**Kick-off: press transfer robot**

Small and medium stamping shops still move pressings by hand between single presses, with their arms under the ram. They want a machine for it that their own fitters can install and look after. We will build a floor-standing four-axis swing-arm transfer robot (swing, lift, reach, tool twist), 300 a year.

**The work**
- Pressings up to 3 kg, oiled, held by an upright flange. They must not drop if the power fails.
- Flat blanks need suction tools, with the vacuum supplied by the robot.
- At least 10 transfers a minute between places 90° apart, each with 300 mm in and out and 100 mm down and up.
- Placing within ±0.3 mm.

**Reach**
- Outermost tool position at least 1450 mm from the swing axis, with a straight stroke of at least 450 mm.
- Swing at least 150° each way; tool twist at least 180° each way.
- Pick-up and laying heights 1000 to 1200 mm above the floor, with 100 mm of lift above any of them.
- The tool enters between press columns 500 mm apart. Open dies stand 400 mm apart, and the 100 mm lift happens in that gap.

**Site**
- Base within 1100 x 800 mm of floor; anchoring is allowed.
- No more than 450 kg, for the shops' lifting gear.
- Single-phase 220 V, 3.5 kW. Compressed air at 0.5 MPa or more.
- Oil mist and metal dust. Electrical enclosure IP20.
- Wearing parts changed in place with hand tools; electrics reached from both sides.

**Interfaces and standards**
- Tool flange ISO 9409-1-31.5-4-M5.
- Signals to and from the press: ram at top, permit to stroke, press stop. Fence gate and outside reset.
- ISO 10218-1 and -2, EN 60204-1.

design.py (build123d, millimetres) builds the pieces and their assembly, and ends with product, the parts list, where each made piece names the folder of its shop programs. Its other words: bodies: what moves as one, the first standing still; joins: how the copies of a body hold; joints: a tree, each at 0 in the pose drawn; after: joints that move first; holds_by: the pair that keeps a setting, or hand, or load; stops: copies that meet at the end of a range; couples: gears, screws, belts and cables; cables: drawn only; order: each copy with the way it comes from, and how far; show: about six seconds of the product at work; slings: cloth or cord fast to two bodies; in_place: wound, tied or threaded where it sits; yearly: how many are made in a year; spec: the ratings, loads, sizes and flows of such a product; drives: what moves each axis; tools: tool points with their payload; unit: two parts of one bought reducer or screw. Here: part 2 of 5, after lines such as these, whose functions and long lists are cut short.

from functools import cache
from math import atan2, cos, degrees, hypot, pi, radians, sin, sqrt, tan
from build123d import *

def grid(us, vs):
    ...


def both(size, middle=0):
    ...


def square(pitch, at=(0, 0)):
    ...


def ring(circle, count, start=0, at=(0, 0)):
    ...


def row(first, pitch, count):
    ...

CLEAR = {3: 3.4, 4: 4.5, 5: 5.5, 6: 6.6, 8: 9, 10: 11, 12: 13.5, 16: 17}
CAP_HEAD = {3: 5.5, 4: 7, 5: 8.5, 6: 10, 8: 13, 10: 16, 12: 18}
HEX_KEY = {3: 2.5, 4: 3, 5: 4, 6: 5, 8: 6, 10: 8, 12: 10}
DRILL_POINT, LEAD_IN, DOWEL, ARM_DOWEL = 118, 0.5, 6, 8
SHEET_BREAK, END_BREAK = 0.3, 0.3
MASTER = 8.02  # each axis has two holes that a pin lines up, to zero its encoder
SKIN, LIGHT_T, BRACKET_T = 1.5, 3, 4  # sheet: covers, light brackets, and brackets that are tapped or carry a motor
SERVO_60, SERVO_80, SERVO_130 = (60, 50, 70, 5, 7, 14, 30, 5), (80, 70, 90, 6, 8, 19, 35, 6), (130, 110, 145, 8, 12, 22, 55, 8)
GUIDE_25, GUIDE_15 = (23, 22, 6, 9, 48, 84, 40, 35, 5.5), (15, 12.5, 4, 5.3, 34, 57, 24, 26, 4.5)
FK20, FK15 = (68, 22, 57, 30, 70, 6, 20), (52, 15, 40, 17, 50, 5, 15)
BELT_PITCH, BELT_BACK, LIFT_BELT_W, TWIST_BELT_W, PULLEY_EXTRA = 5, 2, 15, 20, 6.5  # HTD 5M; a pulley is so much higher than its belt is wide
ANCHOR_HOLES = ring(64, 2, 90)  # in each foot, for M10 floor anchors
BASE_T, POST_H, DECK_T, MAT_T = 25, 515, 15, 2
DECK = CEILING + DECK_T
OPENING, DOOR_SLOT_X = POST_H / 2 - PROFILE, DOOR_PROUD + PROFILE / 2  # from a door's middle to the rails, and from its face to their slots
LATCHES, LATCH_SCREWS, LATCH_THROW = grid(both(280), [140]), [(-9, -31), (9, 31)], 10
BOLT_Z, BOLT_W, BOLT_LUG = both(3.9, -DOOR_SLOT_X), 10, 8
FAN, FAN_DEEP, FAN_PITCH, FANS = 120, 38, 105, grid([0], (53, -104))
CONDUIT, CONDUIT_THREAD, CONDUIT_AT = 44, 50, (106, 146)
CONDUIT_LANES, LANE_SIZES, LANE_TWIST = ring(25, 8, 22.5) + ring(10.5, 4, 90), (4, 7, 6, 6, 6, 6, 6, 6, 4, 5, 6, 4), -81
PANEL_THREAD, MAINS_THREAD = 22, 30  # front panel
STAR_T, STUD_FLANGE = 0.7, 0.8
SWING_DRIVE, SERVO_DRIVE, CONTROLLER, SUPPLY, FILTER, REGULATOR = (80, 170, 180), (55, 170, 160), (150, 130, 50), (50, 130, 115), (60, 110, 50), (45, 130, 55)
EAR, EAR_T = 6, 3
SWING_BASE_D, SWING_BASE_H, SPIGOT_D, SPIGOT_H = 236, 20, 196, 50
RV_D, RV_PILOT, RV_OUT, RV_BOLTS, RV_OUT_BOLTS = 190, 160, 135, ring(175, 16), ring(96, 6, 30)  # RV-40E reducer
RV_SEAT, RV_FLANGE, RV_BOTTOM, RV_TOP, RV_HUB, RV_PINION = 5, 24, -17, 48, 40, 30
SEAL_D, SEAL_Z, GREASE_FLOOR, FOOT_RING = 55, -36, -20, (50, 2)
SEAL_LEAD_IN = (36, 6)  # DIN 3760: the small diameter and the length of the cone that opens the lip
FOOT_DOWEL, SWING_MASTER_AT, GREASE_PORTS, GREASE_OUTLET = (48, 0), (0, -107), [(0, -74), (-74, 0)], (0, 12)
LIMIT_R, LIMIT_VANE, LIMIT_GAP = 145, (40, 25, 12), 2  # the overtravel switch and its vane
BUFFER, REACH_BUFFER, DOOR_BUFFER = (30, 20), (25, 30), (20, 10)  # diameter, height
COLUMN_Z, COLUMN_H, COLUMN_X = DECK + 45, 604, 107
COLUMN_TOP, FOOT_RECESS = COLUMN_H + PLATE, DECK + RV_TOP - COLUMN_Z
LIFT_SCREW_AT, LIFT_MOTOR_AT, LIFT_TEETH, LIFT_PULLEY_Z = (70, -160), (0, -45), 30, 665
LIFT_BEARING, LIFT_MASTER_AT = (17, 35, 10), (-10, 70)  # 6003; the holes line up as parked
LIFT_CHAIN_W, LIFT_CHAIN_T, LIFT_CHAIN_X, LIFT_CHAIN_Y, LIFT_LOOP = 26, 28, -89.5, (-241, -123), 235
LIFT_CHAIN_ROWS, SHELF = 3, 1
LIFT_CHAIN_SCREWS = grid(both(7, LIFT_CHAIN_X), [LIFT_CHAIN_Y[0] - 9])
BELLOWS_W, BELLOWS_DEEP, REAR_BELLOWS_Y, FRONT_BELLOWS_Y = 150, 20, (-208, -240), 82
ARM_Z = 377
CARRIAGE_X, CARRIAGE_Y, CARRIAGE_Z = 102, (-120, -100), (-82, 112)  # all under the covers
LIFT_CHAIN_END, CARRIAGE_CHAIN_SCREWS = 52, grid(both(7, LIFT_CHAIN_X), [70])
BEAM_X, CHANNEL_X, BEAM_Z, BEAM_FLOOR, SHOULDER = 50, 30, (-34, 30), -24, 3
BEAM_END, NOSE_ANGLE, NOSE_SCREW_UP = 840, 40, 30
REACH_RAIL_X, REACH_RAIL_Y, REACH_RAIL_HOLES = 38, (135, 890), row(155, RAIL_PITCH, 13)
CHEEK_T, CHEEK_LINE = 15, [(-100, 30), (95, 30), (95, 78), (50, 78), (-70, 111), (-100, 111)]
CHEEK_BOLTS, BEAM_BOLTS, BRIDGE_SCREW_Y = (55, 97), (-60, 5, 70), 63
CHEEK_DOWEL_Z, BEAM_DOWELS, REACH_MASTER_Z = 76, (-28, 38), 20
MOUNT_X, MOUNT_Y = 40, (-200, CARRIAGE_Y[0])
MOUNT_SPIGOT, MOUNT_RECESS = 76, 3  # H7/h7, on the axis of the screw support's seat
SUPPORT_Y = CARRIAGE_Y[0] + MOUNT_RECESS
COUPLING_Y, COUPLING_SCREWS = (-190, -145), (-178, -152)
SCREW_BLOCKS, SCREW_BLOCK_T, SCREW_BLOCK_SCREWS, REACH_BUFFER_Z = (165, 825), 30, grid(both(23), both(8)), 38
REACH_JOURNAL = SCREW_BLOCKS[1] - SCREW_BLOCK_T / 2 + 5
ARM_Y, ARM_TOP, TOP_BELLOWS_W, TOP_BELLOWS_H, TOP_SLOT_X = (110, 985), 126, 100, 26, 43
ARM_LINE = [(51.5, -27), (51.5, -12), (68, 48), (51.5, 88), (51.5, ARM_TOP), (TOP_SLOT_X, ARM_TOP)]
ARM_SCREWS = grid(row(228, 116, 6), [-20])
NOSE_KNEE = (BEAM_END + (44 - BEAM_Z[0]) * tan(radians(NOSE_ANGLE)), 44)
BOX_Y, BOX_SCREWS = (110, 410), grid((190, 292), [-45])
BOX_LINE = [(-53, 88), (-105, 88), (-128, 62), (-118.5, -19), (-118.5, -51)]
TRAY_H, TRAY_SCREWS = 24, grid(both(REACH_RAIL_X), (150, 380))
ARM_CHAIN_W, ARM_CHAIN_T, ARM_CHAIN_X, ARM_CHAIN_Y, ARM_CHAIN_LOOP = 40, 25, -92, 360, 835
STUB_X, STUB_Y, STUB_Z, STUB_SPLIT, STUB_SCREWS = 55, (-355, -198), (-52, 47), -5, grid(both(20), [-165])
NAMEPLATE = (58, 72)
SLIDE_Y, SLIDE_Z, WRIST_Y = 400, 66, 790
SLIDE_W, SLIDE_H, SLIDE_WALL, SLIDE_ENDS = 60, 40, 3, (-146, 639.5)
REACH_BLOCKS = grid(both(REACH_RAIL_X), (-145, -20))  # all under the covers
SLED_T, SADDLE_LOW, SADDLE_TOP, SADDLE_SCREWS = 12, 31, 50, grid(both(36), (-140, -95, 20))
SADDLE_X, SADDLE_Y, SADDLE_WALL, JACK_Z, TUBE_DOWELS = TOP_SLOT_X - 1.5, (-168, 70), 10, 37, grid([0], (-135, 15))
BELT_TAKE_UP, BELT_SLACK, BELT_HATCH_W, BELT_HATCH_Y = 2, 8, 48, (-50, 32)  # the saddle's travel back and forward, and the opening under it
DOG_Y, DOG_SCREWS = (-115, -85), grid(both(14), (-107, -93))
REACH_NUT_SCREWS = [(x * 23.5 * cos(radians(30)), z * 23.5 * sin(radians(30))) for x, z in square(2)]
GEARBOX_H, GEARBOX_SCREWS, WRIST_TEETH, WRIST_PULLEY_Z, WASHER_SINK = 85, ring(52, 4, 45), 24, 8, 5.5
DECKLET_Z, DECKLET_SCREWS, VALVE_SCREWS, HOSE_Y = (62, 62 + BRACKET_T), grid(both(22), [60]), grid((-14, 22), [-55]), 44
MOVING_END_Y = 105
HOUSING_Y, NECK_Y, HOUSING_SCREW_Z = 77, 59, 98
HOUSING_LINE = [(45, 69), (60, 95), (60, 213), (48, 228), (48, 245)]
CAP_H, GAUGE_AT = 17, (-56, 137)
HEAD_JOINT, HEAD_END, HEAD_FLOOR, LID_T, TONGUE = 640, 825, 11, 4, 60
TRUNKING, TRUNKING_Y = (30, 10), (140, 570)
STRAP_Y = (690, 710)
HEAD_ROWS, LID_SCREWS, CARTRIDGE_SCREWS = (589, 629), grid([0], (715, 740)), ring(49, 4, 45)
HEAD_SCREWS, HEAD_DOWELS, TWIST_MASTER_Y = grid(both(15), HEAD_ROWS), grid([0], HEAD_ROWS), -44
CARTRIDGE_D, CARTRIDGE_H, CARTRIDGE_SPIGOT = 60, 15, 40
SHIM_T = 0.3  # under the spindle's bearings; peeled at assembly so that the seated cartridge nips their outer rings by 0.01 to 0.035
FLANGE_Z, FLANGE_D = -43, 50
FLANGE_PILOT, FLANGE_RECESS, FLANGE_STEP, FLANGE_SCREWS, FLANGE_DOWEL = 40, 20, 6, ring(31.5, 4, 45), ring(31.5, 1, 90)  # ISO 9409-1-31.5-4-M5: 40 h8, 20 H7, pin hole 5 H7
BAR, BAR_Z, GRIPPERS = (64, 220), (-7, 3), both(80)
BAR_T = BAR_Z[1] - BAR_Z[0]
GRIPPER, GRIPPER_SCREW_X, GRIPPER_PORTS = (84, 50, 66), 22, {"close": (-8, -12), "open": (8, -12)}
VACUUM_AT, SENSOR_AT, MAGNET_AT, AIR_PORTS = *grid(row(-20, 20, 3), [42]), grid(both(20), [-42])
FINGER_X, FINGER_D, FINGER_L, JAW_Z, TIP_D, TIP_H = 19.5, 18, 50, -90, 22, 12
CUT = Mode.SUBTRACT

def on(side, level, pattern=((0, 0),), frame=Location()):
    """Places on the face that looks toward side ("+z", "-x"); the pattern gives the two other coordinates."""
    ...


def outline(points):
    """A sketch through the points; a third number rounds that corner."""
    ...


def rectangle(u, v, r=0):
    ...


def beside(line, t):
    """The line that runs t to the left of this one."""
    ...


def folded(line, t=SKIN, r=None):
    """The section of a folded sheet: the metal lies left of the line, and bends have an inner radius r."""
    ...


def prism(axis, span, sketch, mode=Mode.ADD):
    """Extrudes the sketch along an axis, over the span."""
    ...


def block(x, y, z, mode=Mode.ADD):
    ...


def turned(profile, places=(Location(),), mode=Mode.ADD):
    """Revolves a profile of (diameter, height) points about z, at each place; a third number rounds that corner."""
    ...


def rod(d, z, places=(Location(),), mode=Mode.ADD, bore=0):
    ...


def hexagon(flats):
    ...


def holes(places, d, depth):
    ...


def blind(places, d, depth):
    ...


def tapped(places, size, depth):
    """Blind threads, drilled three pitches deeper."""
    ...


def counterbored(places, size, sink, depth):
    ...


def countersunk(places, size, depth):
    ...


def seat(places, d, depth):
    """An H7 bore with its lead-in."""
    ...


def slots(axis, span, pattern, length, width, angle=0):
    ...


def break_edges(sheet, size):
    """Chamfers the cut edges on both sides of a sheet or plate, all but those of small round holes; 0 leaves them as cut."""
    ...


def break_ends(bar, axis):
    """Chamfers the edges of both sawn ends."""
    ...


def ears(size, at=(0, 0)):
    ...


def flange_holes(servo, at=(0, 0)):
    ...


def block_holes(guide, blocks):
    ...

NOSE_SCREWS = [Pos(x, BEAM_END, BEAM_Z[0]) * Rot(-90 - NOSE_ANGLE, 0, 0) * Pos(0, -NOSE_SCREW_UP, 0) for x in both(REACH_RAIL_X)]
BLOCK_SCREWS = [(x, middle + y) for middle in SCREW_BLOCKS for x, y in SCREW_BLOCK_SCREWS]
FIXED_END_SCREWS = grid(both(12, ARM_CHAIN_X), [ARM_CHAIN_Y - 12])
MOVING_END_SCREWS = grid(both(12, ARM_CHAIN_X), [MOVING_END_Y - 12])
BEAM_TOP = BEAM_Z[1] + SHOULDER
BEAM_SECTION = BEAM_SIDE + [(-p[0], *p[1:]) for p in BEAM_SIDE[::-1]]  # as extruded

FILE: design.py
def make_beam():
    (low, high), span, slope = BEAM_Z, (CARRIAGE_Y[1] + 0.5, BEAM_END + 100), tan(radians(NOSE_ANGLE))  # the dowels place it, not its sawn end
    with BuildPart() as beam:
        prism("x", both(BEAM_X), outline([(span[0], low), (BEAM_END, low), (BEAM_END + (BEAM_TOP - low) * slope, BEAM_TOP), (span[0], BEAM_TOP)]))
        break_ends(beam, "y")
        prism("y", span, outline(BEAM_SECTION), Mode.INTERSECT)
        block(both(REACH_RAIL_X + GUIDE_15[0] / 2), span, (high, BEAM_TOP), CUT)
        block(both(CHANNEL_X), span, (BEAM_FLOOR, high), CUT)  # the screw blocks' seats, milled with those of the rails
        blind(on("+z", high, grid(both(REACH_RAIL_X), BEAM_DOWELS)), ARM_DOWEL + 0.02, 12)
        holes(on("+x", BEAM_X, [(SLIDE_Y + sum(DOG_Y) / 2, REACH_MASTER_Z)]), MASTER, BEAM_X - CHANNEL_X)
        tapped(on("+z", high, grid(both(REACH_RAIL_X), REACH_RAIL_HOLES)), 4, 10)
        counterbored(on("-z", low, grid(both(REACH_RAIL_X), BEAM_BOLTS)), 8, 9, high - low)
        counterbored(on("-z", low, BLOCK_SCREWS), 5, 5.5, BEAM_FLOOR - low)
        tapped(on("-z", low, TRAY_SCREWS), 5, 11)
        tapped(on("+x", BEAM_X, ARM_SCREWS) + on("-x", -BEAM_X, ARM_SCREWS), 4, 8)
        tapped(NOSE_SCREWS, 5, 10)
    return beam.part


def make_reach_motor_mount():
    """Its spigot and the motor's seat are cut in one set-up, and centre the motor on the screw within 0.05."""
    (rear, front), tip = MOUNT_Y, SUPPORT_Y - 0.5
    low, high = STUB_Z[0] + SKIN, STUB_Z[1] - SKIN
    with BuildPart() as mount:
        prism("y", MOUNT_Y, rectangle(both(MOUNT_X), (low, high), 3))
        rod(MOUNT_SPIGOT - 0.02, (0, tip - front), on("+y", front))
        seat(on("-y", rear) + on("+y", tip), SERVO_80[1], tip - rear)
        tapped(on("-y", rear, flange_holes(SERVO_80)) + on("+y", front, flange_holes(SERVO_80)), 6, 14)
        tapped(on("+z", high, STUB_SCREWS) + on("-z", low, STUB_SCREWS), 4, 8)
        holes(on("+z", high, grid([0], COUPLING_SCREWS)), 11, high)  # a key reaches both of the coupling's screws
    return mount.part


def make_screw_block():
    half, top, face = CHANNEL_X - 0.5, REACH_BUFFER_Z + REACH_BUFFER[0] / 2, SCREW_BLOCK_T / 2
    with BuildPart() as support:
        prism("y", both(face), outline([(-half, BEAM_FLOOR, 3), (half, BEAM_FLOOR, 3), (half, 24), (15, 24, 6), (15, top, 3), (-15, top, 3), (-15, 24, 6), (-half, 24)]))
        seat(on("+y", face), 32, SCREW_BLOCK_T - 4)  # bearing 6002, in the front block
        holes(on("+y", face), 27, SCREW_BLOCK_T)
        tapped(on("-y", -face, [(0, REACH_BUFFER_Z)]), 6, 12)
        tapped(on("-z", BEAM_FLOOR, SCREW_BLOCK_SCREWS), 5, 13)
    return support.part


def make_arm_bridge():
    low, top = CHEEK_LINE[2][1], ARM_TOP + TOP_BELLOWS_H + 2
    with BuildPart() as bridge:
        prism("x", both(BEAM_X - 0.5), folded([(BRIDGE_SCREW_Y - 7, low), (ARM_Y[0] - 0.5, low), (ARM_Y[0] - 0.5, top)]))
        holes(on("+z", low + SKIN, grid(both(REACH_RAIL_X), [BRIDGE_SCREW_Y])), CLEAR[4], SKIN)
    return bridge.part


def make_arm_nose():
    top, end, bend, window = ARM_TOP + TOP_BELLOWS_H + 2, ARM_Y[1] - SKIN, 62, (50, SLIDE_Z + SLIDE_H + 4)
    lean = (window[1] - window[0]) * (bend - NOSE_KNEE[1]) / (end - NOSE_KNEE[0])  # the slide's window is cut square to the sheet
    with BuildPart() as nose:
        prism("x", both(BEAM_X - 0.5), folded([(end, top), (end, bend), NOSE_KNEE, (BEAM_END, BEAM_Z[0])], LIGHT_T))
        prism("x", both(SLIDE_W / 2 + 2), outline([(end - 20, window[0]), (end + 5, window[0]), (end + 5, window[1]), (end - 20 - lean, window[1])]), CUT)
        block(both(TRUNKING[0] / 2 + 2), (end - 10, end + 5), (window[1], SLIDE_Z + SLIDE_H + TRUNKING[1] + 2), CUT)  # for the tool's lines
        rod(CLEAR[5], (0, LIGHT_T), NOSE_SCREWS, CUT)
    return nose.part


def make_right_arm_cover(edge_break=SHEET_BREAK):
    (rear, front), low = ARM_Y, ARM_LINE[0][1]
    with BuildPart() as cover:
        prism("y", (rear, front - 2), folded(ARM_LINE))
        prism("x", (0, 80), outline([(BEAM_END + 8, low), (front, low), (front, 63), (NOSE_KNEE[0] + 14, 57)]), CUT)
        holes(on("+x", ARM_LINE[0][0], ARM_SCREWS), CLEAR[4], SKIN)
        break_edges(cover, edge_break)
    return cover.part


def make_left_arm_cover(edge_break=SHEET_BREAK):
    with BuildPart() as cover:
        add(make_right_arm_cover(edge_break=0))
        mirror(about=Plane.YZ, mode=Mode.REPLACE)
        prism("x", (-80, 0), rectangle((ARM_Y[0] - 10, ARM_Y[0] + 55), (30, 80), 5), CUT)  # cable way
        break_edges(cover, edge_break)
    return cover.part


def make_chain_tray():
    side, top, low = BOX_LINE[-1][0] + SKIN, BEAM_Z[0], BEAM_Z[0] - TRAY_H
    with BuildPart() as tray:
        prism("y", BOX_Y, folded([(BEAM_X + SKIN, low), (BEAM_X + SKIN, top), (side, top), (side, low)], BRACKET_T))
        holes(on("+z", top, TRAY_SCREWS), CLEAR[5], BRACKET_T)
        holes(on("+z", top, FIXED_END_SCREWS) + on("-x", side, BOX_SCREWS), 4, BRACKET_T)
    return tray.part


def make_chain_box(edge_break=SHEET_BREAK):
    (x0, z0), (x1, z1), front, raked = BOX_LINE[1], BOX_LINE[2], BOX_Y[1], 80
    facet = Plane((x1, 0, z1), (x0 - x1, 0, z0 - z1), (z1 - z0, 0, x0 - x1))
    width = hypot(x0 - x1, z0 - z1)
    with BuildPart() as box:
        prism("y", BOX_Y, folded(BOX_LINE))
        extrude(facet * outline([(3, front), (width - 3, front - raked), (width + 9, front - raked), (width + 9, front)]), 6, both=True, mode=CUT)
        block((x0 + 2, 0), (front - raked, front), both(5, z0), CUT)
        holes(on("-x", BOX_LINE[-1][0], BOX_SCREWS), CLEAR[4], SKIN)
        break_edges(box, edge_break)
    return box.part


def stub_tongue(level):
    """The part of a stub cover that lies on the motor mount."""
    block(both(MOUNT_X - 2), (STUB_Y[1], STUB_SCREWS[0][1] + 12), level)
    holes(on("+z", max(level), STUB_SCREWS), CLEAR[4], SKIN)


def make_stub_top_cover():
    (rear, front), top, low, bend = STUB_Y, STUB_Z[1], STUB_SPLIT + 0.3, 2 * SKIN + 0.5
    with BuildPart() as cover:
        prism("y", (rear + bend, front), folded([(STUB_X, low), (STUB_X, top), (-STUB_X, top), (-STUB_X, low)]))
        prism("x", both(STUB_X - bend), folded([(front, top), (rear, top), (rear, low)]))
        for side in (-1, 1):
            block((side * STUB_X, side * (STUB_X - SKIN)), (rear + 1, rear + bend), (low, top - bend - 1))
        stub_tongue((top - SKIN, top))
    return cover.part


def make_stub_bottom_cover():
    (rear, front), low, top, bend, rake = STUB_Y, STUB_Z[0], STUB_SPLIT - 0.3, 2 * SKIN + 0.5, 15
    heel = rear + rake + 2
    with BuildPart() as cover:
        prism("y", (heel, front), folded([(-STUB_X, top), (-STUB_X, low), (STUB_X, low), (STUB_X, top)]))
        prism("x", both(STUB_X - bend), folded([(rear, top), (rear, low + rake), (rear + rake, low), (front, low)]))
        for side in (-1, 1):
            prism("x", (side * STUB_X, side * (STUB_X - SKIN)), outline([(heel, low + bend + 1), (rear + 11, low + bend + 1), (rear + 1, low + rake), (rear + 1, top), (heel, top)]))
        stub_tongue((low, low + SKIN))
    return cover.part


def make_bellows_angle():
    y, z = REAR_BELLOWS_Y[1] - BELLOWS_DEEP / 2, STUB_Z[1]
    with BuildPart() as angle:
        prism("x", both(42), folded([(y - 16, z), (y, z), (y, z + 18)]))
        holes(on("+y", y, [(0, z + 10)]), CLEAR[4], SKIN)
    return angle.part


def make_nameplate():
    with BuildPart() as plate:
        prism("z", (0, 0.5), rectangle(both(NAMEPLATE[0] / 2), both(NAMEPLATE[1] / 2), 3))
    return plate.part


# ======== Slide

def make_slide_carriage():
    with BuildPart() as sled:
        prism("z", (-SLED_T, 0), rectangle(both(57), (-170, 30), 3))
        counterbored(on("+z", 0, block_holes(GUIDE_15, REACH_BLOCKS)), 4, 5, SLED_T)
        counterbored(on("+z", 0, DOG_SCREWS), 5, 5.5, SLED_T)
        holes(on("+z", 0, SADDLE_SCREWS), 5, SLED_T)
        holes(on("+z", 0, TUBE_DOWELS), DOWEL - 0.02, SLED_T)
    return sled.part


def make_reach_nut_bracket():
    rear, front = DOG_Y
    with BuildPart() as bracket:
        prism("y", DOG_Y, rectangle(both(CHANNEL_X - 1), (-SLIDE_Z - 22, -SLED_T), 3))
        holes(on("-y", rear, [(0, -SLIDE_Z)]), 36.5, front - rear)  # the nut finds its place before its screws are tightened
        blind(on("+x", CHANNEL_X - 1, [((rear + front) / 2, REACH_MASTER_Z - SLIDE_Z)]), MASTER, 8)
        tapped(on("-y", rear, [(x, z - SLIDE_Z) for x, z in REACH_NUT_SCREWS]), 6, 17)
        tapped(on("+z", -SLED_T, DOG_SCREWS), 5, 11)
    return bracket.part


def make_slide_tube():
    with BuildPart() as tube:
        prism("y", SLIDE_ENDS, rectangle(both(SLIDE_W / 2), (0, SLIDE_H)))
        prism("y", SLIDE_ENDS, rectangle(both(SLIDE_W / 2 - SLIDE_WALL), (SLIDE_WALL, SLIDE_H - SLIDE_WALL)), CUT)
        break_ends(tube, "y")
        slots("z", (SLIDE_H - SLIDE_WALL, SLIDE_H), [(0, sum(BELT_HATCH_Y) / 2)], BELT_HATCH_Y[1] - BELT_HATCH_Y[0], BELT_HATCH_W, 90)
        holes(on("-z", 0, HEAD_SCREWS), CLEAR[5], SLIDE_WALL)
        holes(on("-z", 0, TUBE_DOWELS + HEAD_DOWELS), DOWEL + 0.02, SLIDE_WALL)
    return tube.part


def make_saddle():
    """A jack screw in its rear wall bears on the tube's end, and draws it back to tension the twist belt. Saddle and screws pass between the arm covers.

    To tension: lift the housing, peel back the rear bellows, slacken the six screws from above, turn the jack screw.
    To change the belt: take the wrist's lid and pulley off, and lift the saddle 50 mm with all that it carries. The belt's bight comes up
    through the tube's hatch, and is taken off and put on the pulley in plain view; the belt is drawn out through the wrist head.
    """
    rear, front = SADDLE_Y
    with BuildPart() as saddle:
        prism("z", (SADDLE_LOW, SADDLE_TOP), rectangle(both(SADDLE_X), SADDLE_Y, 3))  # it rests on the tube alone, and squeezes it onto the carriage
        prism("z", (0, SLIDE_H), rectangle(both(SLIDE_W / 2 + 0.5), (rear + SADDLE_WALL, front + 20), 9.5), CUT)
        holes(on("-y", rear, [(0, JACK_Z)]), 5, SADDLE_WALL)
        prism("z", (SADDLE_TOP, DECKLET_Z[0]), rectangle(both(30), (-68, -42), 3))
        for x, y in DECKLET_SCREWS:
            prism("z", (SADDLE_TOP, DECKLET_Z[0]), rectangle(both(8, x), both(8, y), 3))
        seat(on("+z", SADDLE_TOP), 40, SADDLE_TOP - SLIDE_H)
        counterbored(on("-z", SLIDE_H, GEARBOX_SCREWS), 5, 5.5, SADDLE_TOP - SLIDE_H)
        slots("z", (SADDLE_LOW, SADDLE_TOP), [(x, y + (BELT_TAKE_UP - BELT_SLACK) / 2) for x, y in SADDLE_SCREWS], 6 + BELT_TAKE_UP + BELT_SLACK, 6, 90)
        tapped(on("+z", DECKLET_Z[0], DECKLET_SCREWS + VALVE_SCREWS), 4, 13)
    return saddle.part


def make_housing_floor():
    (low, high), end, edge = DECKLET_Z, HOUSING_Y - SKIN, ARM_CHAIN_X - ARM_CHAIN_W / 2 - 7
    t, bend, half = high - low, 2 * (high - low) + 2, 49
    key_x, key_y = SADDLE_SCREWS[-1][0] + 6, SADDLE_SCREWS[-1][1] - BELT_SLACK - 6  # the front saddle screws come out through its window
    window = [(32, -32, 4), (32, key_y, 2), (key_x, key_y, 4), (key_x, 32, 4), (14, 32, 2), (14, HOSE_Y + 12, 4)]
    with BuildPart() as floor:
        prism("x", both(36), folded([(-end, 108), (-end, low), (end, low), (end, 108)], t))
        prism("z", DECKLET_Z, outline([(half, bend - end, 2), (half, end - bend, 2), (-68, end - bend, 5), (-68, 192, 3), (edge + bend, 192), (edge + bend, 60, 10), (-75, 20, 10), (-half, 20, 5), (-half, bend - end, 2)]))
        prism("y", (90, 192), folded([(edge, high + 23), (edge, low), (edge + 20, low)], t))
        prism("z", DECKLET_Z, outline(window + [(-x, *rest) for x, *rest in window[::-1]]), CUT)
        holes(on("+z", high, DECKLET_SCREWS + VALVE_SCREWS), CLEAR[4], t)
        holes(on("+z", high, MOVING_END_SCREWS) + on("+y", end, [(0, HOUSING_SCREW_Z)]) + on("-y", -end, [(0, HOUSING_SCREW_Z)]), 4, t)
    return floor.part


def make_right_housing_side():
    with BuildPart() as side:
        prism("y", both(HOUSING_Y), folded(HOUSING_LINE))
        for way in (-1, 1):
            block((0, 70), (way * NECK_Y, way * HOUSING_Y), (HOUSING_LINE[3][1] + 1.5, 260), CUT)
    return side.part


def make_left_housing_side():
    with BuildPart() as side:
        add(make_right_housing_side())
        mirror(about=Plane.YZ, mode=Mode.REPLACE)
        prism("x", (-70, 0), rectangle(both(15.7, GAUGE_AT[0]), both(18.2, GAUGE_AT[1]), 1), CUT)
        prism("x", (-70, 0), rectangle((26, HOUSING_Y + 10), (60, 108), 4), CUT)
    return side.part


def make_housing_end():
    edge, (low, ledge, top) = beside(HOUSING_LINE, SKIN + 0.3), (HOUSING_LINE[k][1] for k in (0, 3, 4))
    half = [(edge[0][0] - 0.5, low), edge[1], edge[2], (edge[3][0] + 3, ledge - 4), (edge[3][0], ledge - 4), (edge[4][0], top)]
    with BuildPart() as end:
        prism("x", both(70), folded([(HOUSING_Y, low), (HOUSING_Y, ledge), (NECK_Y, ledge), (NECK_Y, top)]))
        prism("y", (0, HOUSING_Y + 1), outline(half + [(-x, z) for x, z in half[::-1]]), Mode.INTERSECT)
        holes(on("+y", HOUSING_Y, [(0, HOUSING_SCREW_Z)]), CLEAR[4], SKIN)
    return end.part


def make_housing_cap():
    x, inner = HOUSING_LINE[-1][0], SKIN + 0.5
    with BuildPart() as cap:
        with BuildSketch(Plane.XY.offset(2)):
            Rectangle(2 * x, 2 * NECK_Y)
        with BuildSketch(Plane.XY.offset(CAP_H)):
            Rectangle(2 * x - 12, 2 * NECK_Y - 28)
        loft()
        block(both(x), both(NECK_Y), (0, 2))
        block(both(x - inner), both(NECK_Y - inner), (-8, 0))
        with BuildSketch():
            Rectangle(2 * x - 9, 2 * NECK_Y - 9)
        with BuildSketch(Plane.XY.offset(CAP_H - 2.4)):
            Rectangle(2 * x - 17, 2 * NECK_Y - 31)
        loft(mode=CUT)
        block(both(x - 4.5), both(NECK_Y - 4.5), (-8, 0), CUT)
    return cap.part


def make_wrist_head():
    joint, top = HEAD_JOINT, SLIDE_H - LID_T
    with BuildPart() as head:
        prism("z", (0, top), outline([(-SLIDE_W / 2, joint), (SLIDE_W / 2, joint), (SLIDE_W / 2, HEAD_END, 4), (-SLIDE_W / 2, HEAD_END, 4)]))
        prism("z", (SLIDE_WALL, top), rectangle(both(SLIDE_W / 2 - SLIDE_WALL - 0.2), (joint - TONGUE, joint + 10), 2))  # fills the tube
        prism("z", (HEAD_FLOOR, top), rectangle(both(22.5), (joint - TONGUE - 20, WRIST_Y), 10), CUT)
        prism("z", (HEAD_FLOOR, top), rectangle(both(25), (joint + 15, WRIST_Y + 28), 10), CUT)  # room to lift the pulley out with its belt
        prism("z", (HEAD_FLOOR, top), rectangle(both(7.5), (705, 750), 6))
        seat(on("-z", 0, [(0, WRIST_Y)]), CARTRIDGE_SPIGOT, 8)
        holes(on("-z", 0, [(0, WRIST_Y)]), 31, HEAD_FLOOR)
        holes(on("+z", HEAD_FLOOR, [(x, WRIST_Y + y) for x, y in CARTRIDGE_SCREWS]), 4, HEAD_FLOOR)
        holes(on("+z", HEAD_FLOOR, HEAD_SCREWS), 5, HEAD_FLOOR)
        holes(on("+z", HEAD_FLOOR, HEAD_DOWELS), DOWEL - 0.02, HEAD_FLOOR)
        blind(on("-z", 0, [(0, WRIST_Y + TWIST_MASTER_Y)]), MASTER, 7)
        tapped(on("+z", top, LID_SCREWS), 4, 10)
    return head.part


def make_wrist_lid():
    joint = HEAD_JOINT
    with BuildPart() as lid:
        prism("z", (SLIDE_H - LID_T, SLIDE_H), outline([(-SLIDE_W / 2, joint), (SLIDE_W / 2, joint), (SLIDE_W / 2, HEAD_END, 4), (-SLIDE_W / 2, HEAD_END, 4)]))
        countersunk(on("+z", SLIDE_H, LID_SCREWS), 4, LID_T)
    return lid.part


CARTRIDGE_OUTSIDE = [(CARTRIDGE_SPIGOT - 1.03, 7.9), (CARTRIDGE_SPIGOT - 0.03, 7.4), (CARTRIDGE_SPIGOT - 0.03, 0), (CARTRIDGE_D, 0), (CARTRIDGE_D, -CARTRIDGE_H)]
CARTRIDGE_BORE = [(36, 7.9), (35, 7.4), (35, -12 - SHIM_T), (31, -12 - SHIM_T), (31, -CARTRIDGE_H)]  # a pair of bearings 7003 on their shim


def make_bearing_cartridge():
    with BuildPart() as cartridge:
        turned(CARTRIDGE_OUTSIDE + CARTRIDGE_BORE[::-1])
        countersunk(on("-z", -CARTRIDGE_H, CARTRIDGE_SCREWS), 4, CARTRIDGE_H)
    return cartridge.part


WASHER_Z = WRIST_PULLEY_Z + TWIST_BELT_W + PULLEY_EXTRA - WASHER_SINK
SPINDLE_TOP = WASHER_Z - 0.5
SPINDLE_SHAFT = [(13, SPINDLE_TOP), (13.99, SPINDLE_TOP - 0.5), (13.99, 7.5), (16, 7.5), (17.01, 7), (17.01, -12), (22, -12), (22, -17), (FLANGE_D - 2, -17), (FLANGE_D, -18), (FLANGE_D, FLANGE_Z + FLANGE_STEP)]
SPINDLE_PILOT = [(FLANGE_PILOT - 1.02, FLANGE_Z), (FLANGE_PILOT - 0.02, FLANGE_Z + LEAD_IN), (FLANGE_PILOT - 0.02, FLANGE_Z + FLANGE_STEP)]
KEY = (5, 14, 19)  # DIN 6885 A: width, length, middle


def make_spindle():
    with BuildPart() as spindle:
        turned([(0, SPINDLE_TOP), *SPINDLE_SHAFT, *SPINDLE_PILOT[::-1], (0, FLANGE_Z)])
        seat(on("-z", FLANGE_Z), FLANGE_RECESS, FLANGE_STEP)
        tapped(on("+z", SPINDLE_TOP), 4, 10)
        tapped(on("-z", FLANGE_Z, FLANGE_SCREWS), 5, 10)
        blind(on("-z", FLANGE_Z, FLANGE_DOWEL), 5.02, 7)
        slots("x", (4, 8), [(0, KEY[2])], KEY[1], KEY[0], 90)
    return spindle.part


# ======== Tool

def make_tool_bar():
    top = BAR_Z[1]
    with BuildPart() as bar:
        prism("z", BAR_Z, rectangle(both(BAR[0] / 2), both(BAR[1] / 2), 5))
        seat(on("+z", top), FLANGE_PILOT, top)
        holes(on("+z", top, FLANGE_SCREWS + grid(both(GRIPPER_SCREW_X), GRIPPERS)), CLEAR[5], BAR_T)
        holes(on("+z", top, FLANGE_DOWEL), 4.98, BAR_T)
        holes(on("+z", top, [(0, TWIST_MASTER_Y)]), MASTER, BAR_T)
        holes(on("+z", top, [VACUUM_AT, *AIR_PORTS]), 5, BAR_T)
        holes(on("+z", top, [SENSOR_AT]), 12.5, BAR_T)
        holes(on("+z", top, [MAGNET_AT]), 8, BAR_T)
    return bar.part


FINGER_PROFILE = [(6.4, 10), (8, 9.2), (8, 2.65), (6.2, 2.65), (6.2, 0), (FINGER_D, 0), (FINGER_D, -FINGER_L)]


def make_finger():
    with BuildPart() as finger:
        turned([(0, 10), *FINGER_PROFILE, (0, -FINGER_L)])
        tapped(on("-z", -FINGER_L), 6, 15)
        holes(on("+x", FINGER_D / 2, [(0, -12)]), 4.2, FINGER_D)  # for a tommy bar
    return finger.part


TIP_OUTSIDE = [(TIP_D - 2, -TIP_H), (TIP_D, 1 - TIP_H), (TIP_D, -1), (TIP_D - 2, 0)]


def make_finger_tip():
    """Hardened, with a diamond knurl of pitch 1 whose points go through the oil film into the sheet; the knurl is not drawn"""
    with BuildPart() as tip:
        turned([(0, -TIP_H), *TIP_OUTSIDE, (0, 0)])
        countersunk(on("-z", -TIP_H), 6, TIP_H)
    return tip.part


# ======== Standard parts

@cache
def make_cap_screw(size, length):
    head = CAP_HEAD[size]
    with BuildPart() as screw:
        turned([(0, size), (0.9 * head, size), (head, 0.9 * size), (head, 0), (size, 0), (size, 0.6 - length), (size - 1.2, -length), (0, -length)])
        prism("z", (0.45 * size, size), hexagon(HEX_KEY[size]), CUT)
    return screw.part


@cache
def make_button_screw(size, length):
    head, high = {4: (7.6, 2.2), 5: (9.5, 2.75), 6: (10.5, 3.3)}[size]
    with BuildPart() as screw:
        turned([(0, high), (0.42 * head, high), (0.9 * head, 0.4 * high), (head, 0.15 * high), (head, 0), (size, 0), (size, 0.5 - length), (size - 1, -length), (0, -length)])
        prism("z", (0.4 * high, high), hexagon(HEX_KEY[size - 1]), CUT)
    return screw.part


@cache
def make_sunk_screw(size, length):
    with BuildPart() as screw:
        turned([(0, 0), (2.24 * size, 0), (size, -0.62 * size), (size, 0.1 * size - length), (0.8 * size, -length), (0, -length)])
        prism("z", (-0.44 * size, 0), hexagon(HEX_KEY[size if size > 6 else size - 1] - (size > 6)), CUT)
    return screw.part


@cache
def make_set_screw(size, length):
    with BuildPart() as screw:
        turned([(0, 0), (size, 0), (size, 0.5 - length), (size - 1, -length), (0, -length)])
        prism("z", (-0.39 * length, 0), hexagon(size / 2), CUT)
    return screw.part


@cache
def make_nut(size, flats, high):
    with BuildPart() as nut:
        prism("z", (0, high), hexagon(flats))
        turned([(size, 0), (flats, 0), (1.16 * flats, 0.06 * flats), (1.16 * flats, high - 0.06 * flats), (flats, high), (size, high)], mode=Mode.INTERSECT)
    return nut.part


def make_lock_nut():
    with BuildPart() as nut:
        add(make_nut(6, 10, 5.2))
        turned([(6, 5.2), (9.4, 5.2), (8, 7), (6, 7)])
    return nut.part


@cache
def make_ring(bore, outside, high):
    with BuildPart() as part:
        rod(outside, (0, high), bore=bore)
    return part.part

@cache
def make_pin(d, length):
    with BuildPart() as pin:
        turned([(0, 0), (0.8 * d, 0), (d, 0.1 * d), (d, length - 0.1 * d), (0.8 * d, length), (0, length)])
    return pin.part


def make_bearing_ring(bore, outside, width, inner):
    split = bore + 0.32 * (outside - bore)
    with BuildPart() as part:
        if inner:
            rod(split, (0, width), bore=bore)
        else:
            turned([(split + 0.1, 0.3), (outside - 5, 0.3), (outside - 5, 0), (outside, 0), (outside, width), (outside - 5, width), (outside - 5, width - 0.3), (split + 0.1, width - 0.3)])
    return part.part


def make_o_ring(bore, cord):
    with BuildPart() as part:
        Torus((bore + cord) / 2, cord / 2)
    return part.part


def make_lip_seal():
    with BuildPart() as seal:
        turned([(SEAL_D, 0), (SEAL_D, 7), (SEAL_D - 3, 7), (SEAL_D - 3, 1.5), (RV_HUB + 4, 1.5), (RV_HUB + 3, 6), (RV_HUB - 0.2, 5), (RV_HUB + 2, 0)])
    return seal.part


@cache
def make_buffer(d, high):
    with BuildPart() as buffer:
        turned([(0, high), (d - 3, high), (d, high - 1.5), (d, 0), (6, 0), (6, -10), (0, -10)])
    return buffer.part


def make_weld_stud():
    with BuildPart() as stud:
        turned([(0, 0), (7.5, 0), (7.5, STUD_FLANGE), (6, STUD_FLANGE), (6, 10), (0, 10)])
    return stud.part


def make_cable_grip():
    with BuildPart() as insert:
        rod(37, (0, 24))
        for lane, d in zip(CONDUIT_LANES, LANE_SIZES):
            holes(on("+z", 24, [lane]), d, 24)
    return insert.part


def make_grommet(length, width, wall):
    """For a slot of this size; its sleeve is 3% over, and its rim lies on z = 0."""
    over = 0.03 * width
    with BuildPart() as grommet:
        for grown, span in ((over, (-wall, 0)), (4, (0, 1.5))):
            with BuildSketch(Plane.XY.offset(span[0])):
                SlotOverall(length + grown, width + grown)
            extrude(amount=span[1] - span[0])
        slots("z", (-wall, 1.5), [(0, 0)], length - 4, width - 4)
    return grommet.part


def make_circlip():
    with BuildPart() as clip:
        rod(19, (0, 1), bore=14.3)
        block((0, 10), both(1), (0, 1), CUT)
    return clip.part


def make_grease_nipple():
    with BuildPart() as nipple:
        prism("z", (0, 3), hexagon(7))
        turned([(0, -5.5), (6, -5.5), (6, 3), (4.5, 5), (6.5, 7.5), (4, 10), (0, 10)])
    return nipple.part


def make_grease_relief():
    with BuildPart() as valve:
        prism("z", (0, 5), hexagon(10))
        turned([(0, -8), (6, -8), (6, 5), (9, 5), (9, 12), (0, 12)])
        holes(on("-z", -8), 3.5, 18)
        holes(on("+x", 4.5, [(0, 8)]), 3, 9)
    return valve.part


def make_slot_nut():
    with BuildPart() as nut:
        prism("y", both(10), outline([(-3.9, -1), (3.9, -1), (3.9, -4), (8, -4), (8, -7), (5.5, -9.5), (-5.5, -9.5), (-8, -7), (-8, -4), (-3.9, -4)]))
        holes(on("+z", 0), 6, 10)
    return nut.part


def make_key():
    with BuildPart() as key:
        with BuildSketch(Plane.YZ.offset(4)):
            SlotOverall(KEY[1] - 0.1, KEY[0], rotation=90)
        extrude(amount=KEY[0])
    return key.part


def make_levelling_foot():
    with BuildPart() as foot:
        turned([(0, 0), (86, 0), (90, 3), (90, 28), (80, 36), (34, 44), (20, 44), (20, 213), (17, 215), (0, 215)])
        prism("z", (44, 58), hexagon(24))
        holes(on("+z", 44, ANCHOR_HOLES), CLEAR[10], 44)
        holes(on("+z", 44, ANCHOR_HOLES), 21, 14)
    return foot.part


# ======== Drives

def keyed_shaft(d, z, key):
    rod(d, z)
    block((d / 2 - key / 2, d / 2 + 0.4 * key), both(key / 2), (z[1] - 0.7 * (z[1] - z[0]), z[1] - 2))


def keyed_bore(d, z, key):
    rod(d, z, mode=CUT)
    block((0, d / 2 + 0.4 * key + 0.3), both(key / 2 + 0.01), z, CUT)


def servo_barrel(servo, z, socket):
    """A length of the motor's square body, with its corners cleared for the screws and a socket on +x."""
    half, bolt = servo[0] / 2, servo[3]
    prism("z", z, rectangle(both(half - 0.5), both(half - 0.5), half / 8))
    for x, y in flange_holes(servo):
        block((x - bolt * x / abs(x), x * 2), (y - bolt * y / abs(y), y * 2), z, CUT)
    block((half - 6, half + 10), both(8), both(7, socket))


def encoder_top(servo, length):
    return 0.3 * servo[0] - length


def make_servo_case(servo, length, brake=0):
    """The stator with both bearings; its flange lies at z = 0."""
    (side, pilot, _, bolt, flange, shaft, _, _), back = servo, encoder_top(servo, length) + brake
    with BuildPart() as case:
        servo_barrel(servo, (back, -flange), back + 12)
        prism("z", (-flange, 0), rectangle(both(side / 2), both(side / 2), side / 16))
        rod(pilot - 0.02, (0, 3))
        rod(shaft + 0.06, (back, 3), mode=CUT)
        rod(side / 2 + 1, (back + 11.9, -flange - 7.9), mode=CUT)
        holes(on("+z", 0, flange_holes(servo)), CLEAR[bolt], flange)
    return case.part


def make_servo_brake(servo, length, brake):
    back = encoder_top(servo, length)
    with BuildPart() as magnet:
        servo_barrel(servo, (back, back + brake), back + 12)
        rod(servo[5] + 1, (back, back + brake), mode=CUT)
        rod(0.7 * servo[0] + 1, (back + brake - 10.2, back + brake - 5.8), mode=CUT)
    return magnet.part


def make_servo_encoder(servo, length):
    half, top = servo[0] / 2, encoder_top(servo, length)
    with BuildPart() as encoder:
        turned([(0, -length), (2 * half - 10, -length), (2 * half - 6, 2 - length), (2 * half - 6, top), (0, top)])
        block((half - 6, half + 10), both(8), both(7, (top - length) / 2))
        holes(on("+z", top), servo[5] + 1, 9)
    return encoder.part


def make_servo_rotor(servo, length, brake=0):
    (side, _, _, _, flange, shaft, stickout, key), back = servo, encoder_top(servo, length)
    with BuildPart() as rotor:
        rod(shaft, (back - 8, 0))
        rod(side / 2, (back + brake + 12, -flange - 8))
        if brake:
            rod(0.7 * side, (back + brake - 10, back + brake - 6))  # friction disc
        keyed_shaft(shaft, (0, stickout), key)
        holes(on("+z", stickout), 6, 14)
    return rotor.part


def make_reducer_case():
    """Pin ring with the outer races of both main bearings, and an O-ring groove in its pilot."""
    top, pilot = RV_SEAT + RV_FLANGE, RV_PILOT - 0.03
    with BuildPart() as case:
        turned([(RV_OUT + 0.1, RV_BOTTOM), (pilot - 2, RV_BOTTOM), (pilot, RV_BOTTOM + 1), (pilot, -8), (155.2, -8), (155.2, -4), (pilot, -4), (pilot, RV_SEAT), (RV_D, RV_SEAT), (RV_D, top),
                (RV_PILOT, top), (RV_PILOT, top + 10), (RV_OUT + 0.1, top + 10), (RV_OUT + 0.1, top + 4), (146.1, top + 4), (146.1, top - 6), (RV_OUT + 0.1, top - 6), (RV_OUT + 0.1, -1), (146.1, -1), (146.1, -11), (RV_OUT + 0.1, -11)])
        holes(on("+z", top, RV_BOLTS), CLEAR[8], RV_FLANGE)
    return case.part


def make_reducer_output():
    """Carrier with its cranks, cycloid discs and main bearings."""
    top, d = RV_SEAT + RV_FLANGE, RV_OUT - 0.02
    with BuildPart() as output:
        turned([(RV_HUB + 2, RV_BOTTOM), (d, RV_BOTTOM), (d, -10.95), (146, -10.95), (146, -1.05), (d, -1.05), (d, top - 5.95), (146, top - 5.95), (146, top + 3.95), (d, top + 3.95), (d, RV_TOP - 0.5), (d - 1, RV_TOP), (RV_HUB + 2, RV_TOP)])
        holes(on("+z", RV_TOP, RV_OUT_BOLTS), 10, 22)
        holes(on("+z", RV_TOP, [FOOT_DOWEL]), DOWEL - 0.02, 11)
    return output.part


def make_reducer_pinion():
    """It goes in teeth first, and the cone behind them opens the seal's lip."""
    cone_d, cone_l = SEAL_LEAD_IN
    with BuildPart() as pinion:
        turned([(0, -42), (RV_HUB - 2, -42), (RV_HUB, -40), (RV_HUB, 8 - cone_l, 3), (cone_d, 8, 0.5), (RV_PINION, 8), (RV_PINION, 24), (RV_PINION - 2, 25), (0, 25)])
        keyed_bore(SERVO_130[5] + 0.02, (-42, SERVO_130[6] - SPIGOT_H), SERVO_130[7])
        holes(on("+z", 25), CLEAR[6], 20)
    return pinion.part


def rail_section(guide, gap=0):
    half, high = guide[0] / 2 + gap, guide[1] + gap
    side = [(half, 0), (half, 0.4 * high - gap), (0.7 * half, 0.5 * high), (0.7 * half, 0.62 * high), (half, 0.72 * high - 3 * gap), (half, high)]
    return outline(side + [(-u, v) for u, v in side[::-1]])


def make_guide_rail(guide, span, screws):
    with BuildPart() as rail:
        prism("y", span, rail_section(guide))
        counterbored(on("+z", guide[1], grid([0], screws)), guide[2], guide[3], guide[1])
    return rail.part


def make_guide_block(guide):
    _, _, screw, _, width, length, high, pitch, gap = guide
    with BuildPart() as runner:
        block(both(width / 2), both(0.35 * length), (gap, high))
        block(both(width / 2 - 0.5), both(length / 2), (gap, high - 1))
        prism("y", both(length / 2), rail_section(guide, 0.04), CUT)
        holes(on("+z", high, square(pitch)), screw, screw + 2)
    return runner.part


def make_lift_screw():
    journal = LIFT_BEARING[0]
    with BuildPart() as screw:
        turned([(0, 8), (journal - 1, 8), (journal, 8.5), (journal, 18), (22, 18), (25, 20), (25, COLUMN_TOP - FK20[3]), (20, COLUMN_TOP - FK20[3]), (20, LIFT_PULLEY_Z), (0, LIFT_PULLEY_Z)])
        keyed_shaft(15, (LIFT_PULLEY_Z, LIFT_PULLEY_Z + 24), 5)
    return screw.part


def make_reach_screw():
    """Along z from the swing axis, toward the arm's nose."""
    lock, journal = SUPPORT_Y - FK15[1], REACH_JOURNAL
    with BuildPart() as screw:
        turned([(0, -163), (12, -163), (12, lock - 12), (15, lock - 12), (15, SUPPORT_Y + FK15[3]), (20, SUPPORT_Y + FK15[3]), (20, journal), (15, journal), (15, journal + 12.5), (14, journal + 13), (0, journal + 13)])
        rod(16, (journal + 9, journal + 10.1), mode=CUT, bore=14.3)
        block((4, 7.4), both(2), (-158, -147))
    return screw.part


def make_ball_nut(screw, body, length, flange, flats, bolts):
    """The flange's bearing face at z = 0, the body toward +z."""
    with BuildPart() as nut:
        rod(flange, (-10, 0))
        block(both(flats[0] / 2), both(flats[1] / 2), (-10, 0), Mode.INTERSECT)
        rod(body - 0.02, (0, length - 10))
        rod(screw + 0.06, (-10, length), mode=CUT)
        holes(on("+z", 0, bolts), CLEAR[6], 10)
    return nut.part


def make_support_case(fk):
    side, flange, spigot, length, circle, bolt, bore = fk
    with BuildPart() as case:
        prism("z", (0, flange), rectangle(both(side / 2), both(side / 2), side / 5))
        rod(spigot - 0.02, (-length, 0))
        rod(bore + 7.1, (-length, flange), mode=CUT)
        rod(bore + 14.1, (6 - length, flange - 6), mode=CUT)
        counterbored(on("+z", flange, ring(circle, 4, 45)), bolt, bolt + 1, flange)
    return case.part


def make_support_rings(fk):
    """The inner rings of its pair of angular-contact bearings, with their spacers."""
    _, flange, _, length, _, _, bore = fk
    with BuildPart() as rings:
        rod(bore + 7, (-length, flange), bore=bore)
        rod(bore + 14, (6.05 - length, flange - 6.05), bore=bore)
    return rings.part


def make_bearing_nut(size):
    with BuildPart() as nut:
        prism("z", (1, 10), hexagon(size + 10))
        rod(size + 6, (0, 1))
        holes(on("+z", 10), size, 10)
    return nut.part


def make_coupling():
    """Along z from the swing axis, like the screw."""
    (rear, front), middle = COUPLING_Y, -164
    with BuildPart() as coupling:
        rod(40, COUPLING_Y)
        for discs in both(5, middle):
            rod(44, both(1, discs), mode=CUT, bore=34)
        keyed_bore(SERVO_80[5] + 0.02, (rear, middle), SERVO_80[7])
        keyed_bore(12.02, (middle, front), 4)
        holes(on("+y", 20, grid([0], COUPLING_SCREWS)), 5, 20)
    return coupling.part


def pulley_d(teeth):
    return teeth * BELT_PITCH / pi - 1.14


def make_pulley(teeth, width, bore, key, sink=0):
    d, high = pulley_d(teeth), width + PULLEY_EXTRA
    with BuildPart() as pulley:
        rod(d, (4.5, high - 1))
        rod(3.1, (4.5, high - 1), on("+z", 0, ring(d - 1.2, teeth, 180 / teeth)), CUT)
        rod(bore + 8, (0, 3.5))
        rod(d + 5, (3.5, 4.5))
        rod(d + 5, (high - 1, high))
        keyed_bore(bore + 0.02, (0, high), key)
        if sink:
            holes(on("+z", high), bore + 7, sink)
        holes(on("+y", d / 2, [(0, 12.5)]), 4, d / 2)
    return pulley.part


def make_belt(teeth, width, centres):
    """Along y from the first pulley; its teeth lie in the grooves and are left off"""
    d = pulley_d(teeth)
    with BuildPart() as belt:
        with BuildSketch(Plane.XY.offset(5)):
            with Locations((0, centres / 2)):
                SlotCenterToCenter(centres, d + 2 * BELT_BACK, rotation=90)
                SlotCenterToCenter(centres, d, rotation=90, mode=CUT)
        extrude(amount=width)
    return belt.part


def make_gearbox_case():
    with BuildPart() as case:
        rod(39.98, (-3, 0))
        rod(60, (0, GEARBOX_H - 25))
        prism("z", (GEARBOX_H - 25, GEARBOX_H), rectangle(both(30), both(30), 4))
        turned([(0, -3), (14.06, -3), (14.06, 8), (40.1, 8), (40.1, 40), (24.1, 40), (24.1, GEARBOX_H - 4), (SERVO_60[1], GEARBOX_H - 4), (SERVO_60[1], GEARBOX_H), (0, GEARBOX_H)], mode=CUT)
        holes(on("-z", 0, GEARBOX_SCREWS), 5, 8)
        holes(on("+z", GEARBOX_H, flange_holes(SERVO_60)), 5, 12)
    return case.part


def make_gearbox_output():
    """Planet carrier and shaft; the shaft points to +z."""
    with BuildPart() as output:
        rod(40, (-39.95, -8.05))
        rod(14, (-8.05, 3))
        keyed_shaft(14, (3, 35), 5)
    return output.part


def make_gearbox_input():
    """Sun gear with the hub for the motor's shaft."""
    with BuildPart() as sun:
        rod(24, (40.05, GEARBOX_H - 6))
        keyed_bore(14.02, (GEARBOX_H - SERVO_60[6], GEARBOX_H), SERVO_60[7])
    return sun.part


# ======== Bellows and drag chains

def make_bellows(length, width, deep, pleats, rib=False):
    """Pleated along z between two end strips."""
    cloth, pitch = 1.6, (length - 3) / (2 * pleats)
    crest = [((deep - cloth) / 2 * (-1) ** k, 1.5 + pitch * k) for k in range(2 * pleats + 1)]
    with BuildPart() as bellows:
        prism("x", both(width / 2), outline([(y + cloth / 2, z) for y, z in crest] + [(y - cloth / 2, z) for y, z in crest[::-1]]))
        for z in (0, length - 1.5):
            block(both(width / 2), both(deep / 2), (z, z + 1.5))
        if rib:
            block(both(42), (-deep / 2, 5 - deep / 2), (0, 15))
            holes(on("-y", -deep / 2, [(0, 10)]), 4, 7)
    return bellows.part


def row_pitch(thick, rows):
    return (thick - 2 * SKIN + SHELF) / rows


def chain(line, x, width, thick, radius, pitch, rows=1):
    """A hollow run of links, left of the line, with shelves between its rows and a gap between the cross bars of each two links."""
    prism("x", both(width / 2, x), folded(line, thick, radius))
    high = row_pitch(thick, rows) - SHELF
    for floor in row(SKIN, high + SHELF, rows):
        prism("x", both(width / 2 - SKIN, x), folded(beside(line, floor), high, radius + thick - floor - high), CUT)
    with BuildLine() as back:
        FilletPolyline(*[(x, y, z) for y, z in line], radius=radius + thick)
    path = Wire(back.edges())
    for k in range(1, int(path.length / pitch)):
        along = k * pitch / path.length
        gap = Plane(path @ along, (1, 0, 0), path % along)
        extrude(gap * rectangle(both(width), both(0.3 * thick)), 0.75, both=True, mode=CUT)


def make_trunking():  # carries the tool's lines on top of the tube, outside the twist belt
    width, high = TRUNKING
    with BuildPart() as duct:
        prism("y", TRUNKING_Y, rectangle(both(width / 2), (SLIDE_H, SLIDE_H + high)))
        prism("y", TRUNKING_Y, rectangle(both(width / 2 - 1), (SLIDE_H + 1, SLIDE_H + high - 1)), CUT)
    return duct.part


def make_hose_strap():
    """Ties the tool's lines down on the wrist's lid."""
    half = SLIDE_W / 2
    with BuildPart() as strap:
        for over, mode in ((1.2, Mode.ADD), (0, CUT)):
            side = [(half + over, -over), (half + over, SLIDE_H + over), (11, SLIDE_H + 5.5 + over), (2, SLIDE_H + 7 + over)]
            prism("y", STRAP_Y, outline(side + [(-x, z) for x, z in side[::-1]]), mode)
    return strap.part


def make_lift_chain():
    (rear, front), across, end = LIFT_CHAIN_Y, both(LIFT_CHAIN_W / 2, LIFT_CHAIN_X), ARM_Z + LIFT_CHAIN_END
    with BuildPart() as links:
        chain([(rear, COLUMN_H), (rear, LIFT_LOOP), (front, LIFT_LOOP), (front, end)], LIFT_CHAIN_X, LIFT_CHAIN_W, LIFT_CHAIN_T, (front - rear) / 2 - LIFT_CHAIN_T - 0.5, 30, LIFT_CHAIN_ROWS)
        block(across, (rear - 16, rear), (COLUMN_H - SKIN, COLUMN_H))
        block(across, (front, CARRIAGE_Y[0]), (end - 3, end))
        block(across, (CARRIAGE_Y[0] - SKIN, CARRIAGE_Y[0]), (end, end + 25))
        holes(on("+z", COLUMN_H, LIFT_CHAIN_SCREWS) + on("+y", CARRIAGE_Y[0], CARRIAGE_CHAIN_SCREWS, Pos(0, 0, ARM_Z)), CLEAR[4], SKIN)
    return links.part


def make_arm_chain():
    low, shelf, end = BEAM_Z[0], SLIDE_Z + DECKLET_Z[1], SLIDE_Y + MOVING_END_Y
    top = shelf + ARM_CHAIN_T
    with BuildPart() as links:
        chain([(ARM_CHAIN_Y, low), (ARM_CHAIN_LOOP, low), (ARM_CHAIN_LOOP, top - 32), (end + 110, top), (end, top)], ARM_CHAIN_X, ARM_CHAIN_W, ARM_CHAIN_T, 50, 28)
        block(both(ARM_CHAIN_W / 2, ARM_CHAIN_X), (ARM_CHAIN_Y - 20, ARM_CHAIN_Y), (low, low + SKIN))
        block(both(ARM_CHAIN_W / 2, ARM_CHAIN_X), (end - 20, end), (shelf, shelf + SKIN))
        holes(on("-z", low, FIXED_END_SCREWS) + on("-z", shelf, MOVING_END_SCREWS, Pos(0, SLIDE_Y, 0)), CLEAR[4], SKIN)
    return links.part


# ======== Fittings, electrics and air

def make_latch_bezel():
    with BuildPart() as bezel:
        prism("z", (0, 4), rectangle(both(17.5), both(47.5), 6))
        prism("z", (-12, 0), rectangle(both(13), both(42), 3))
        prism("z", (3, 4), rectangle(both(11), (-38, 16), 3), CUT)
        rod(18, (3, 4), on("+z", 0, [(0, 30)]), CUT)
        block(both(BOLT_W / 2 + 0.2), (-BOLT_LUG - LATCH_THROW - 0.2, 0.2), (-12, 4), CUT)
        holes(on("-z", -12, LATCH_SCREWS), 4, 11)
    return bezel.part


def make_latch_case():
    """Clamps the door against the bezel, and guides the bolt"""
    (back, face), way = BOLT_Z, both(BOLT_W / 2 + 0.05)
    with BuildPart() as case:
        prism("z", (-16, -SKIN), rectangle(both(17), both(46), 4))
        prism("z", (-12.5, 0), rectangle(both(13.2), both(42.2), 3), CUT)
        for guide in ((-26, 24), (38, 46)):
            block(both(8), guide, (back - 3, -16))
        block(way, both(46), (back - 0.05, face + 0.05), CUT)
        block(way, (-BOLT_LUG - LATCH_THROW, 0), (face, -12), CUT)
        holes(on("-z", -16, LATCH_SCREWS), CLEAR[4], 4)
    return case.part


def make_latch_bolt():
    """Springs up into the top rail's slot, and is drawn by its lug; its bevel lets the door slam."""
    (back, face), rail = BOLT_Z, OPENING - LATCHES[0][1]
    with BuildPart() as bolt:
        prism("x", both(BOLT_W / 2), outline([(-14, back), (rail - 1, back), (rail + LATCH_THROW - 2, face - 1), (rail + LATCH_THROW - 2, face), (-14, face)]))
        block(both(BOLT_W / 2), (-BOLT_LUG, 0), (face, 4))
    return bolt.part


def make_fan():
    with BuildPart() as fan:
        prism("z", (0, FAN_DEEP), rectangle(both(FAN / 2), both(FAN / 2), 6))
        rod(FAN - 4, (0, FAN_DEEP), mode=CUT, bore=50)
        block(both(FAN / 2), both(3), (FAN_DEEP - 3, FAN_DEEP))
        with PolarLocations(40, 5):
            with Locations((0, 0, 17)):
                Box(33, 32, 1.5, rotation=(40, 0, 0))
        holes(on("-z", 0, square(FAN_PITCH)), CLEAR[4], FAN_DEEP)
    return fan.part


def make_fan_guard():
    with BuildPart() as guard:
        prism("z", (0, 11), rectangle(both(62.5), both(62.5), 4))
        rod(FAN - 4, (0, 2), mode=CUT)  # the filter mat fills the next 6, behind the grille
        for d in row(26, 12.5, 8):
            rod(d + 2, (8, 11), mode=CUT, bore=d - 5)
        for angle in (0, 60, 120):
            prism("z", (8, 11), Rot(0, 0, angle) * rectangle(both(FAN / 2), both(1.5)))
        counterbored(on("+z", 11, square(FAN_PITCH)), 4, 4.5, 11)
    return guard.part


def make_conduit_fitting():
    with BuildPart() as fitting:
        turned([(36, -14), (CONDUIT_THREAD, -14), (CONDUIT_THREAD, 0), (58, 0), (58, 12), (54, 14), (54, 34), (57, 34), (57, 44), (52, 48), (CONDUIT + 0.5, 48), (CONDUIT + 0.5, 10), (36, 10)])
        with Locations((0, 0, 28)), PolarLocations(27, 4):
            Box(5, 14, 4, mode=CUT)  # the windows of its locking claws
    return fitting.part


def panel_stem(deep, thread=PANEL_THREAD):
    rod(thread, (-14, 0))
    rod(thread - 3, (-deep, -14))


def coding_keys(coding, play=0, mode=Mode.ADD):
    for angle in (0, coding):
        prism("z", (4, 14), Rot(0, 0, angle) * rectangle(both(1.5 + play), (7.5 - play, 10)), mode)


def make_socket(coding):
    with BuildPart() as socket:
        panel_stem(24)
        turned([(0, 0), (30, 0), (30, 3), (24, 3), (24, 14), (19, 14), (19, 4), (0, 4)])
        coding_keys(coding)
    return socket.part


def make_cord_plug(coding):
    with BuildPart() as plug:
        rod(18.8, (4.5, 14))
        coding_keys(coding, 0.1, CUT)
        turned([(24, 4), (30, 4), (30, 17), (24, 17), (24, 39), (20, 41), (0, 41), (0, 14), (24, 14)])
        rod(15, (0, 26), on("+y", 0, [(0, 29)]))
    return plug.part


MAINS_PINS = [(-6, -4), (6, -4), (0, 7)]


def make_mains_inlet():
    """Larger than the 24 V sockets, and with pins where they have sleeves."""
    with BuildPart() as inlet:
        panel_stem(24, MAINS_THREAD)
        turned([(0, 0), (40, 0), (40, 3), (34, 3), (34, 14), (29, 14), (29, 4), (0, 4)])
        rod(3.5, (4, 13), on("+z", 0, MAINS_PINS))
    return inlet.part


def make_mains_connector():
    with BuildPart() as connector:
        rod(28.8, (4.5, 14))
        holes(on("+z", 14, MAINS_PINS), 3.6, 10)
        turned([(34, 4), (40, 4), (40, 17), (32, 17), (32, 39), (28, 41), (0, 41), (0, 14), (34, 14)])
        rod(17, (0, 26), on("+y", 0, [(0, 29)]))
    return connector.part


def make_socket_cap():
    with BuildPart() as cap:
        turned([(24, 4), (28, 4), (28, 15), (26, 16), (0, 16), (0, 14), (24, 14)])
    return cap.part


def make_main_switch():
    with BuildPart() as switch:
        panel_stem(45)
        prism("z", (0, 8), rectangle(both(32), both(32), 4))
        rod(48, (8, 16))
        prism("z", (16, 32), rectangle(both(6), both(24), 3))
    return switch.part


def make_stop_button():
    with BuildPart() as button:
        panel_stem(45)
        turned([(0, 0), (30, 0), (30, 10), (20, 10), (20, 18), (40, 20), (40, 27), (30, 32), (0, 33)])
    return button.part


def make_mode_switch():
    """Its key is drawn out."""
    with BuildPart() as switch:
        panel_stem(45)
        turned([(0, 0), (30, 0), (30, 10), (22, 12), (22, 20), (0, 20)])
        block(both(1), both(4), (8, 20), CUT)
    return switch.part


def make_limit_switch():
    face = COLUMN_Z - DECK - LIMIT_VANE[2] - LIMIT_GAP
    with BuildPart() as switch:
        turned([(0, face), (12, face), (12, -DECK_T - 8), (8, -DECK_T - 8), (8, -DECK_T - 14), (0, -DECK_T - 14)])
    return switch.part


def make_air_inlet():
    with BuildPart() as inlet:
        panel_stem(26)
        prism("z", (0, 7), hexagon(27))
        rod(15, (7, 22))
        holes(on("+z", 22), 6, 48)
    return inlet.part


def eared_box(size):
    width, high, deep = size
    block(both(width / 2), both(high / 2), (0, deep))
    prism("z", (0, EAR_T), rectangle(both(width / 2), both(high / 2 + 2 * EAR), 3))
    holes(on("+z", EAR_T, ears(size)), CLEAR[4], EAR_T)


def make_servo_drive(size):
    width, high, deep = size
    with BuildPart() as drive:
        eared_box(size)
        for z in row(10, 10, 9):
            block((width / 2 - 14, width / 2), both(high / 2), (z, z + 6), CUT)
        block((-20, 20), (58, 74), (deep - 1, deep), CUT)  # display
        block((-22, -8), (-75, 45), (deep, deep + 12))  # mains, resistor and motor plugs
        block((6, 20), (-10, 40), (deep, deep + 12))  # control plug
        block((6, 20), (-65, -35), (deep, deep + 12))  # encoder plug
    return drive.part


def make_plugged_unit(size):
    width, high, deep = size
    with BuildPart() as unit:
        eared_box(size)
        for y in both(high / 2 - 14):
            block(both(width / 2 - 6), both(6, y), (deep, deep + 10))
    return unit.part


def make_regulator():
    width, high, deep = REGULATOR
    with BuildPart() as unit:
        prism("z", (0, EAR_T), rectangle(both(width / 2), both(high / 2 + 2 * EAR), 3))
        block(both(width / 2), (-5, 30), (2, deep))
        turned([(0, -62), (26, -62), (38, -50), (38, -5), (32, 30), (30, 58), (0, 58)], on("+y", 0, [(0, 29)]))
        holes(on("+z", EAR_T, ears(REGULATOR)), CLEAR[4], EAR_T)
    return unit.part
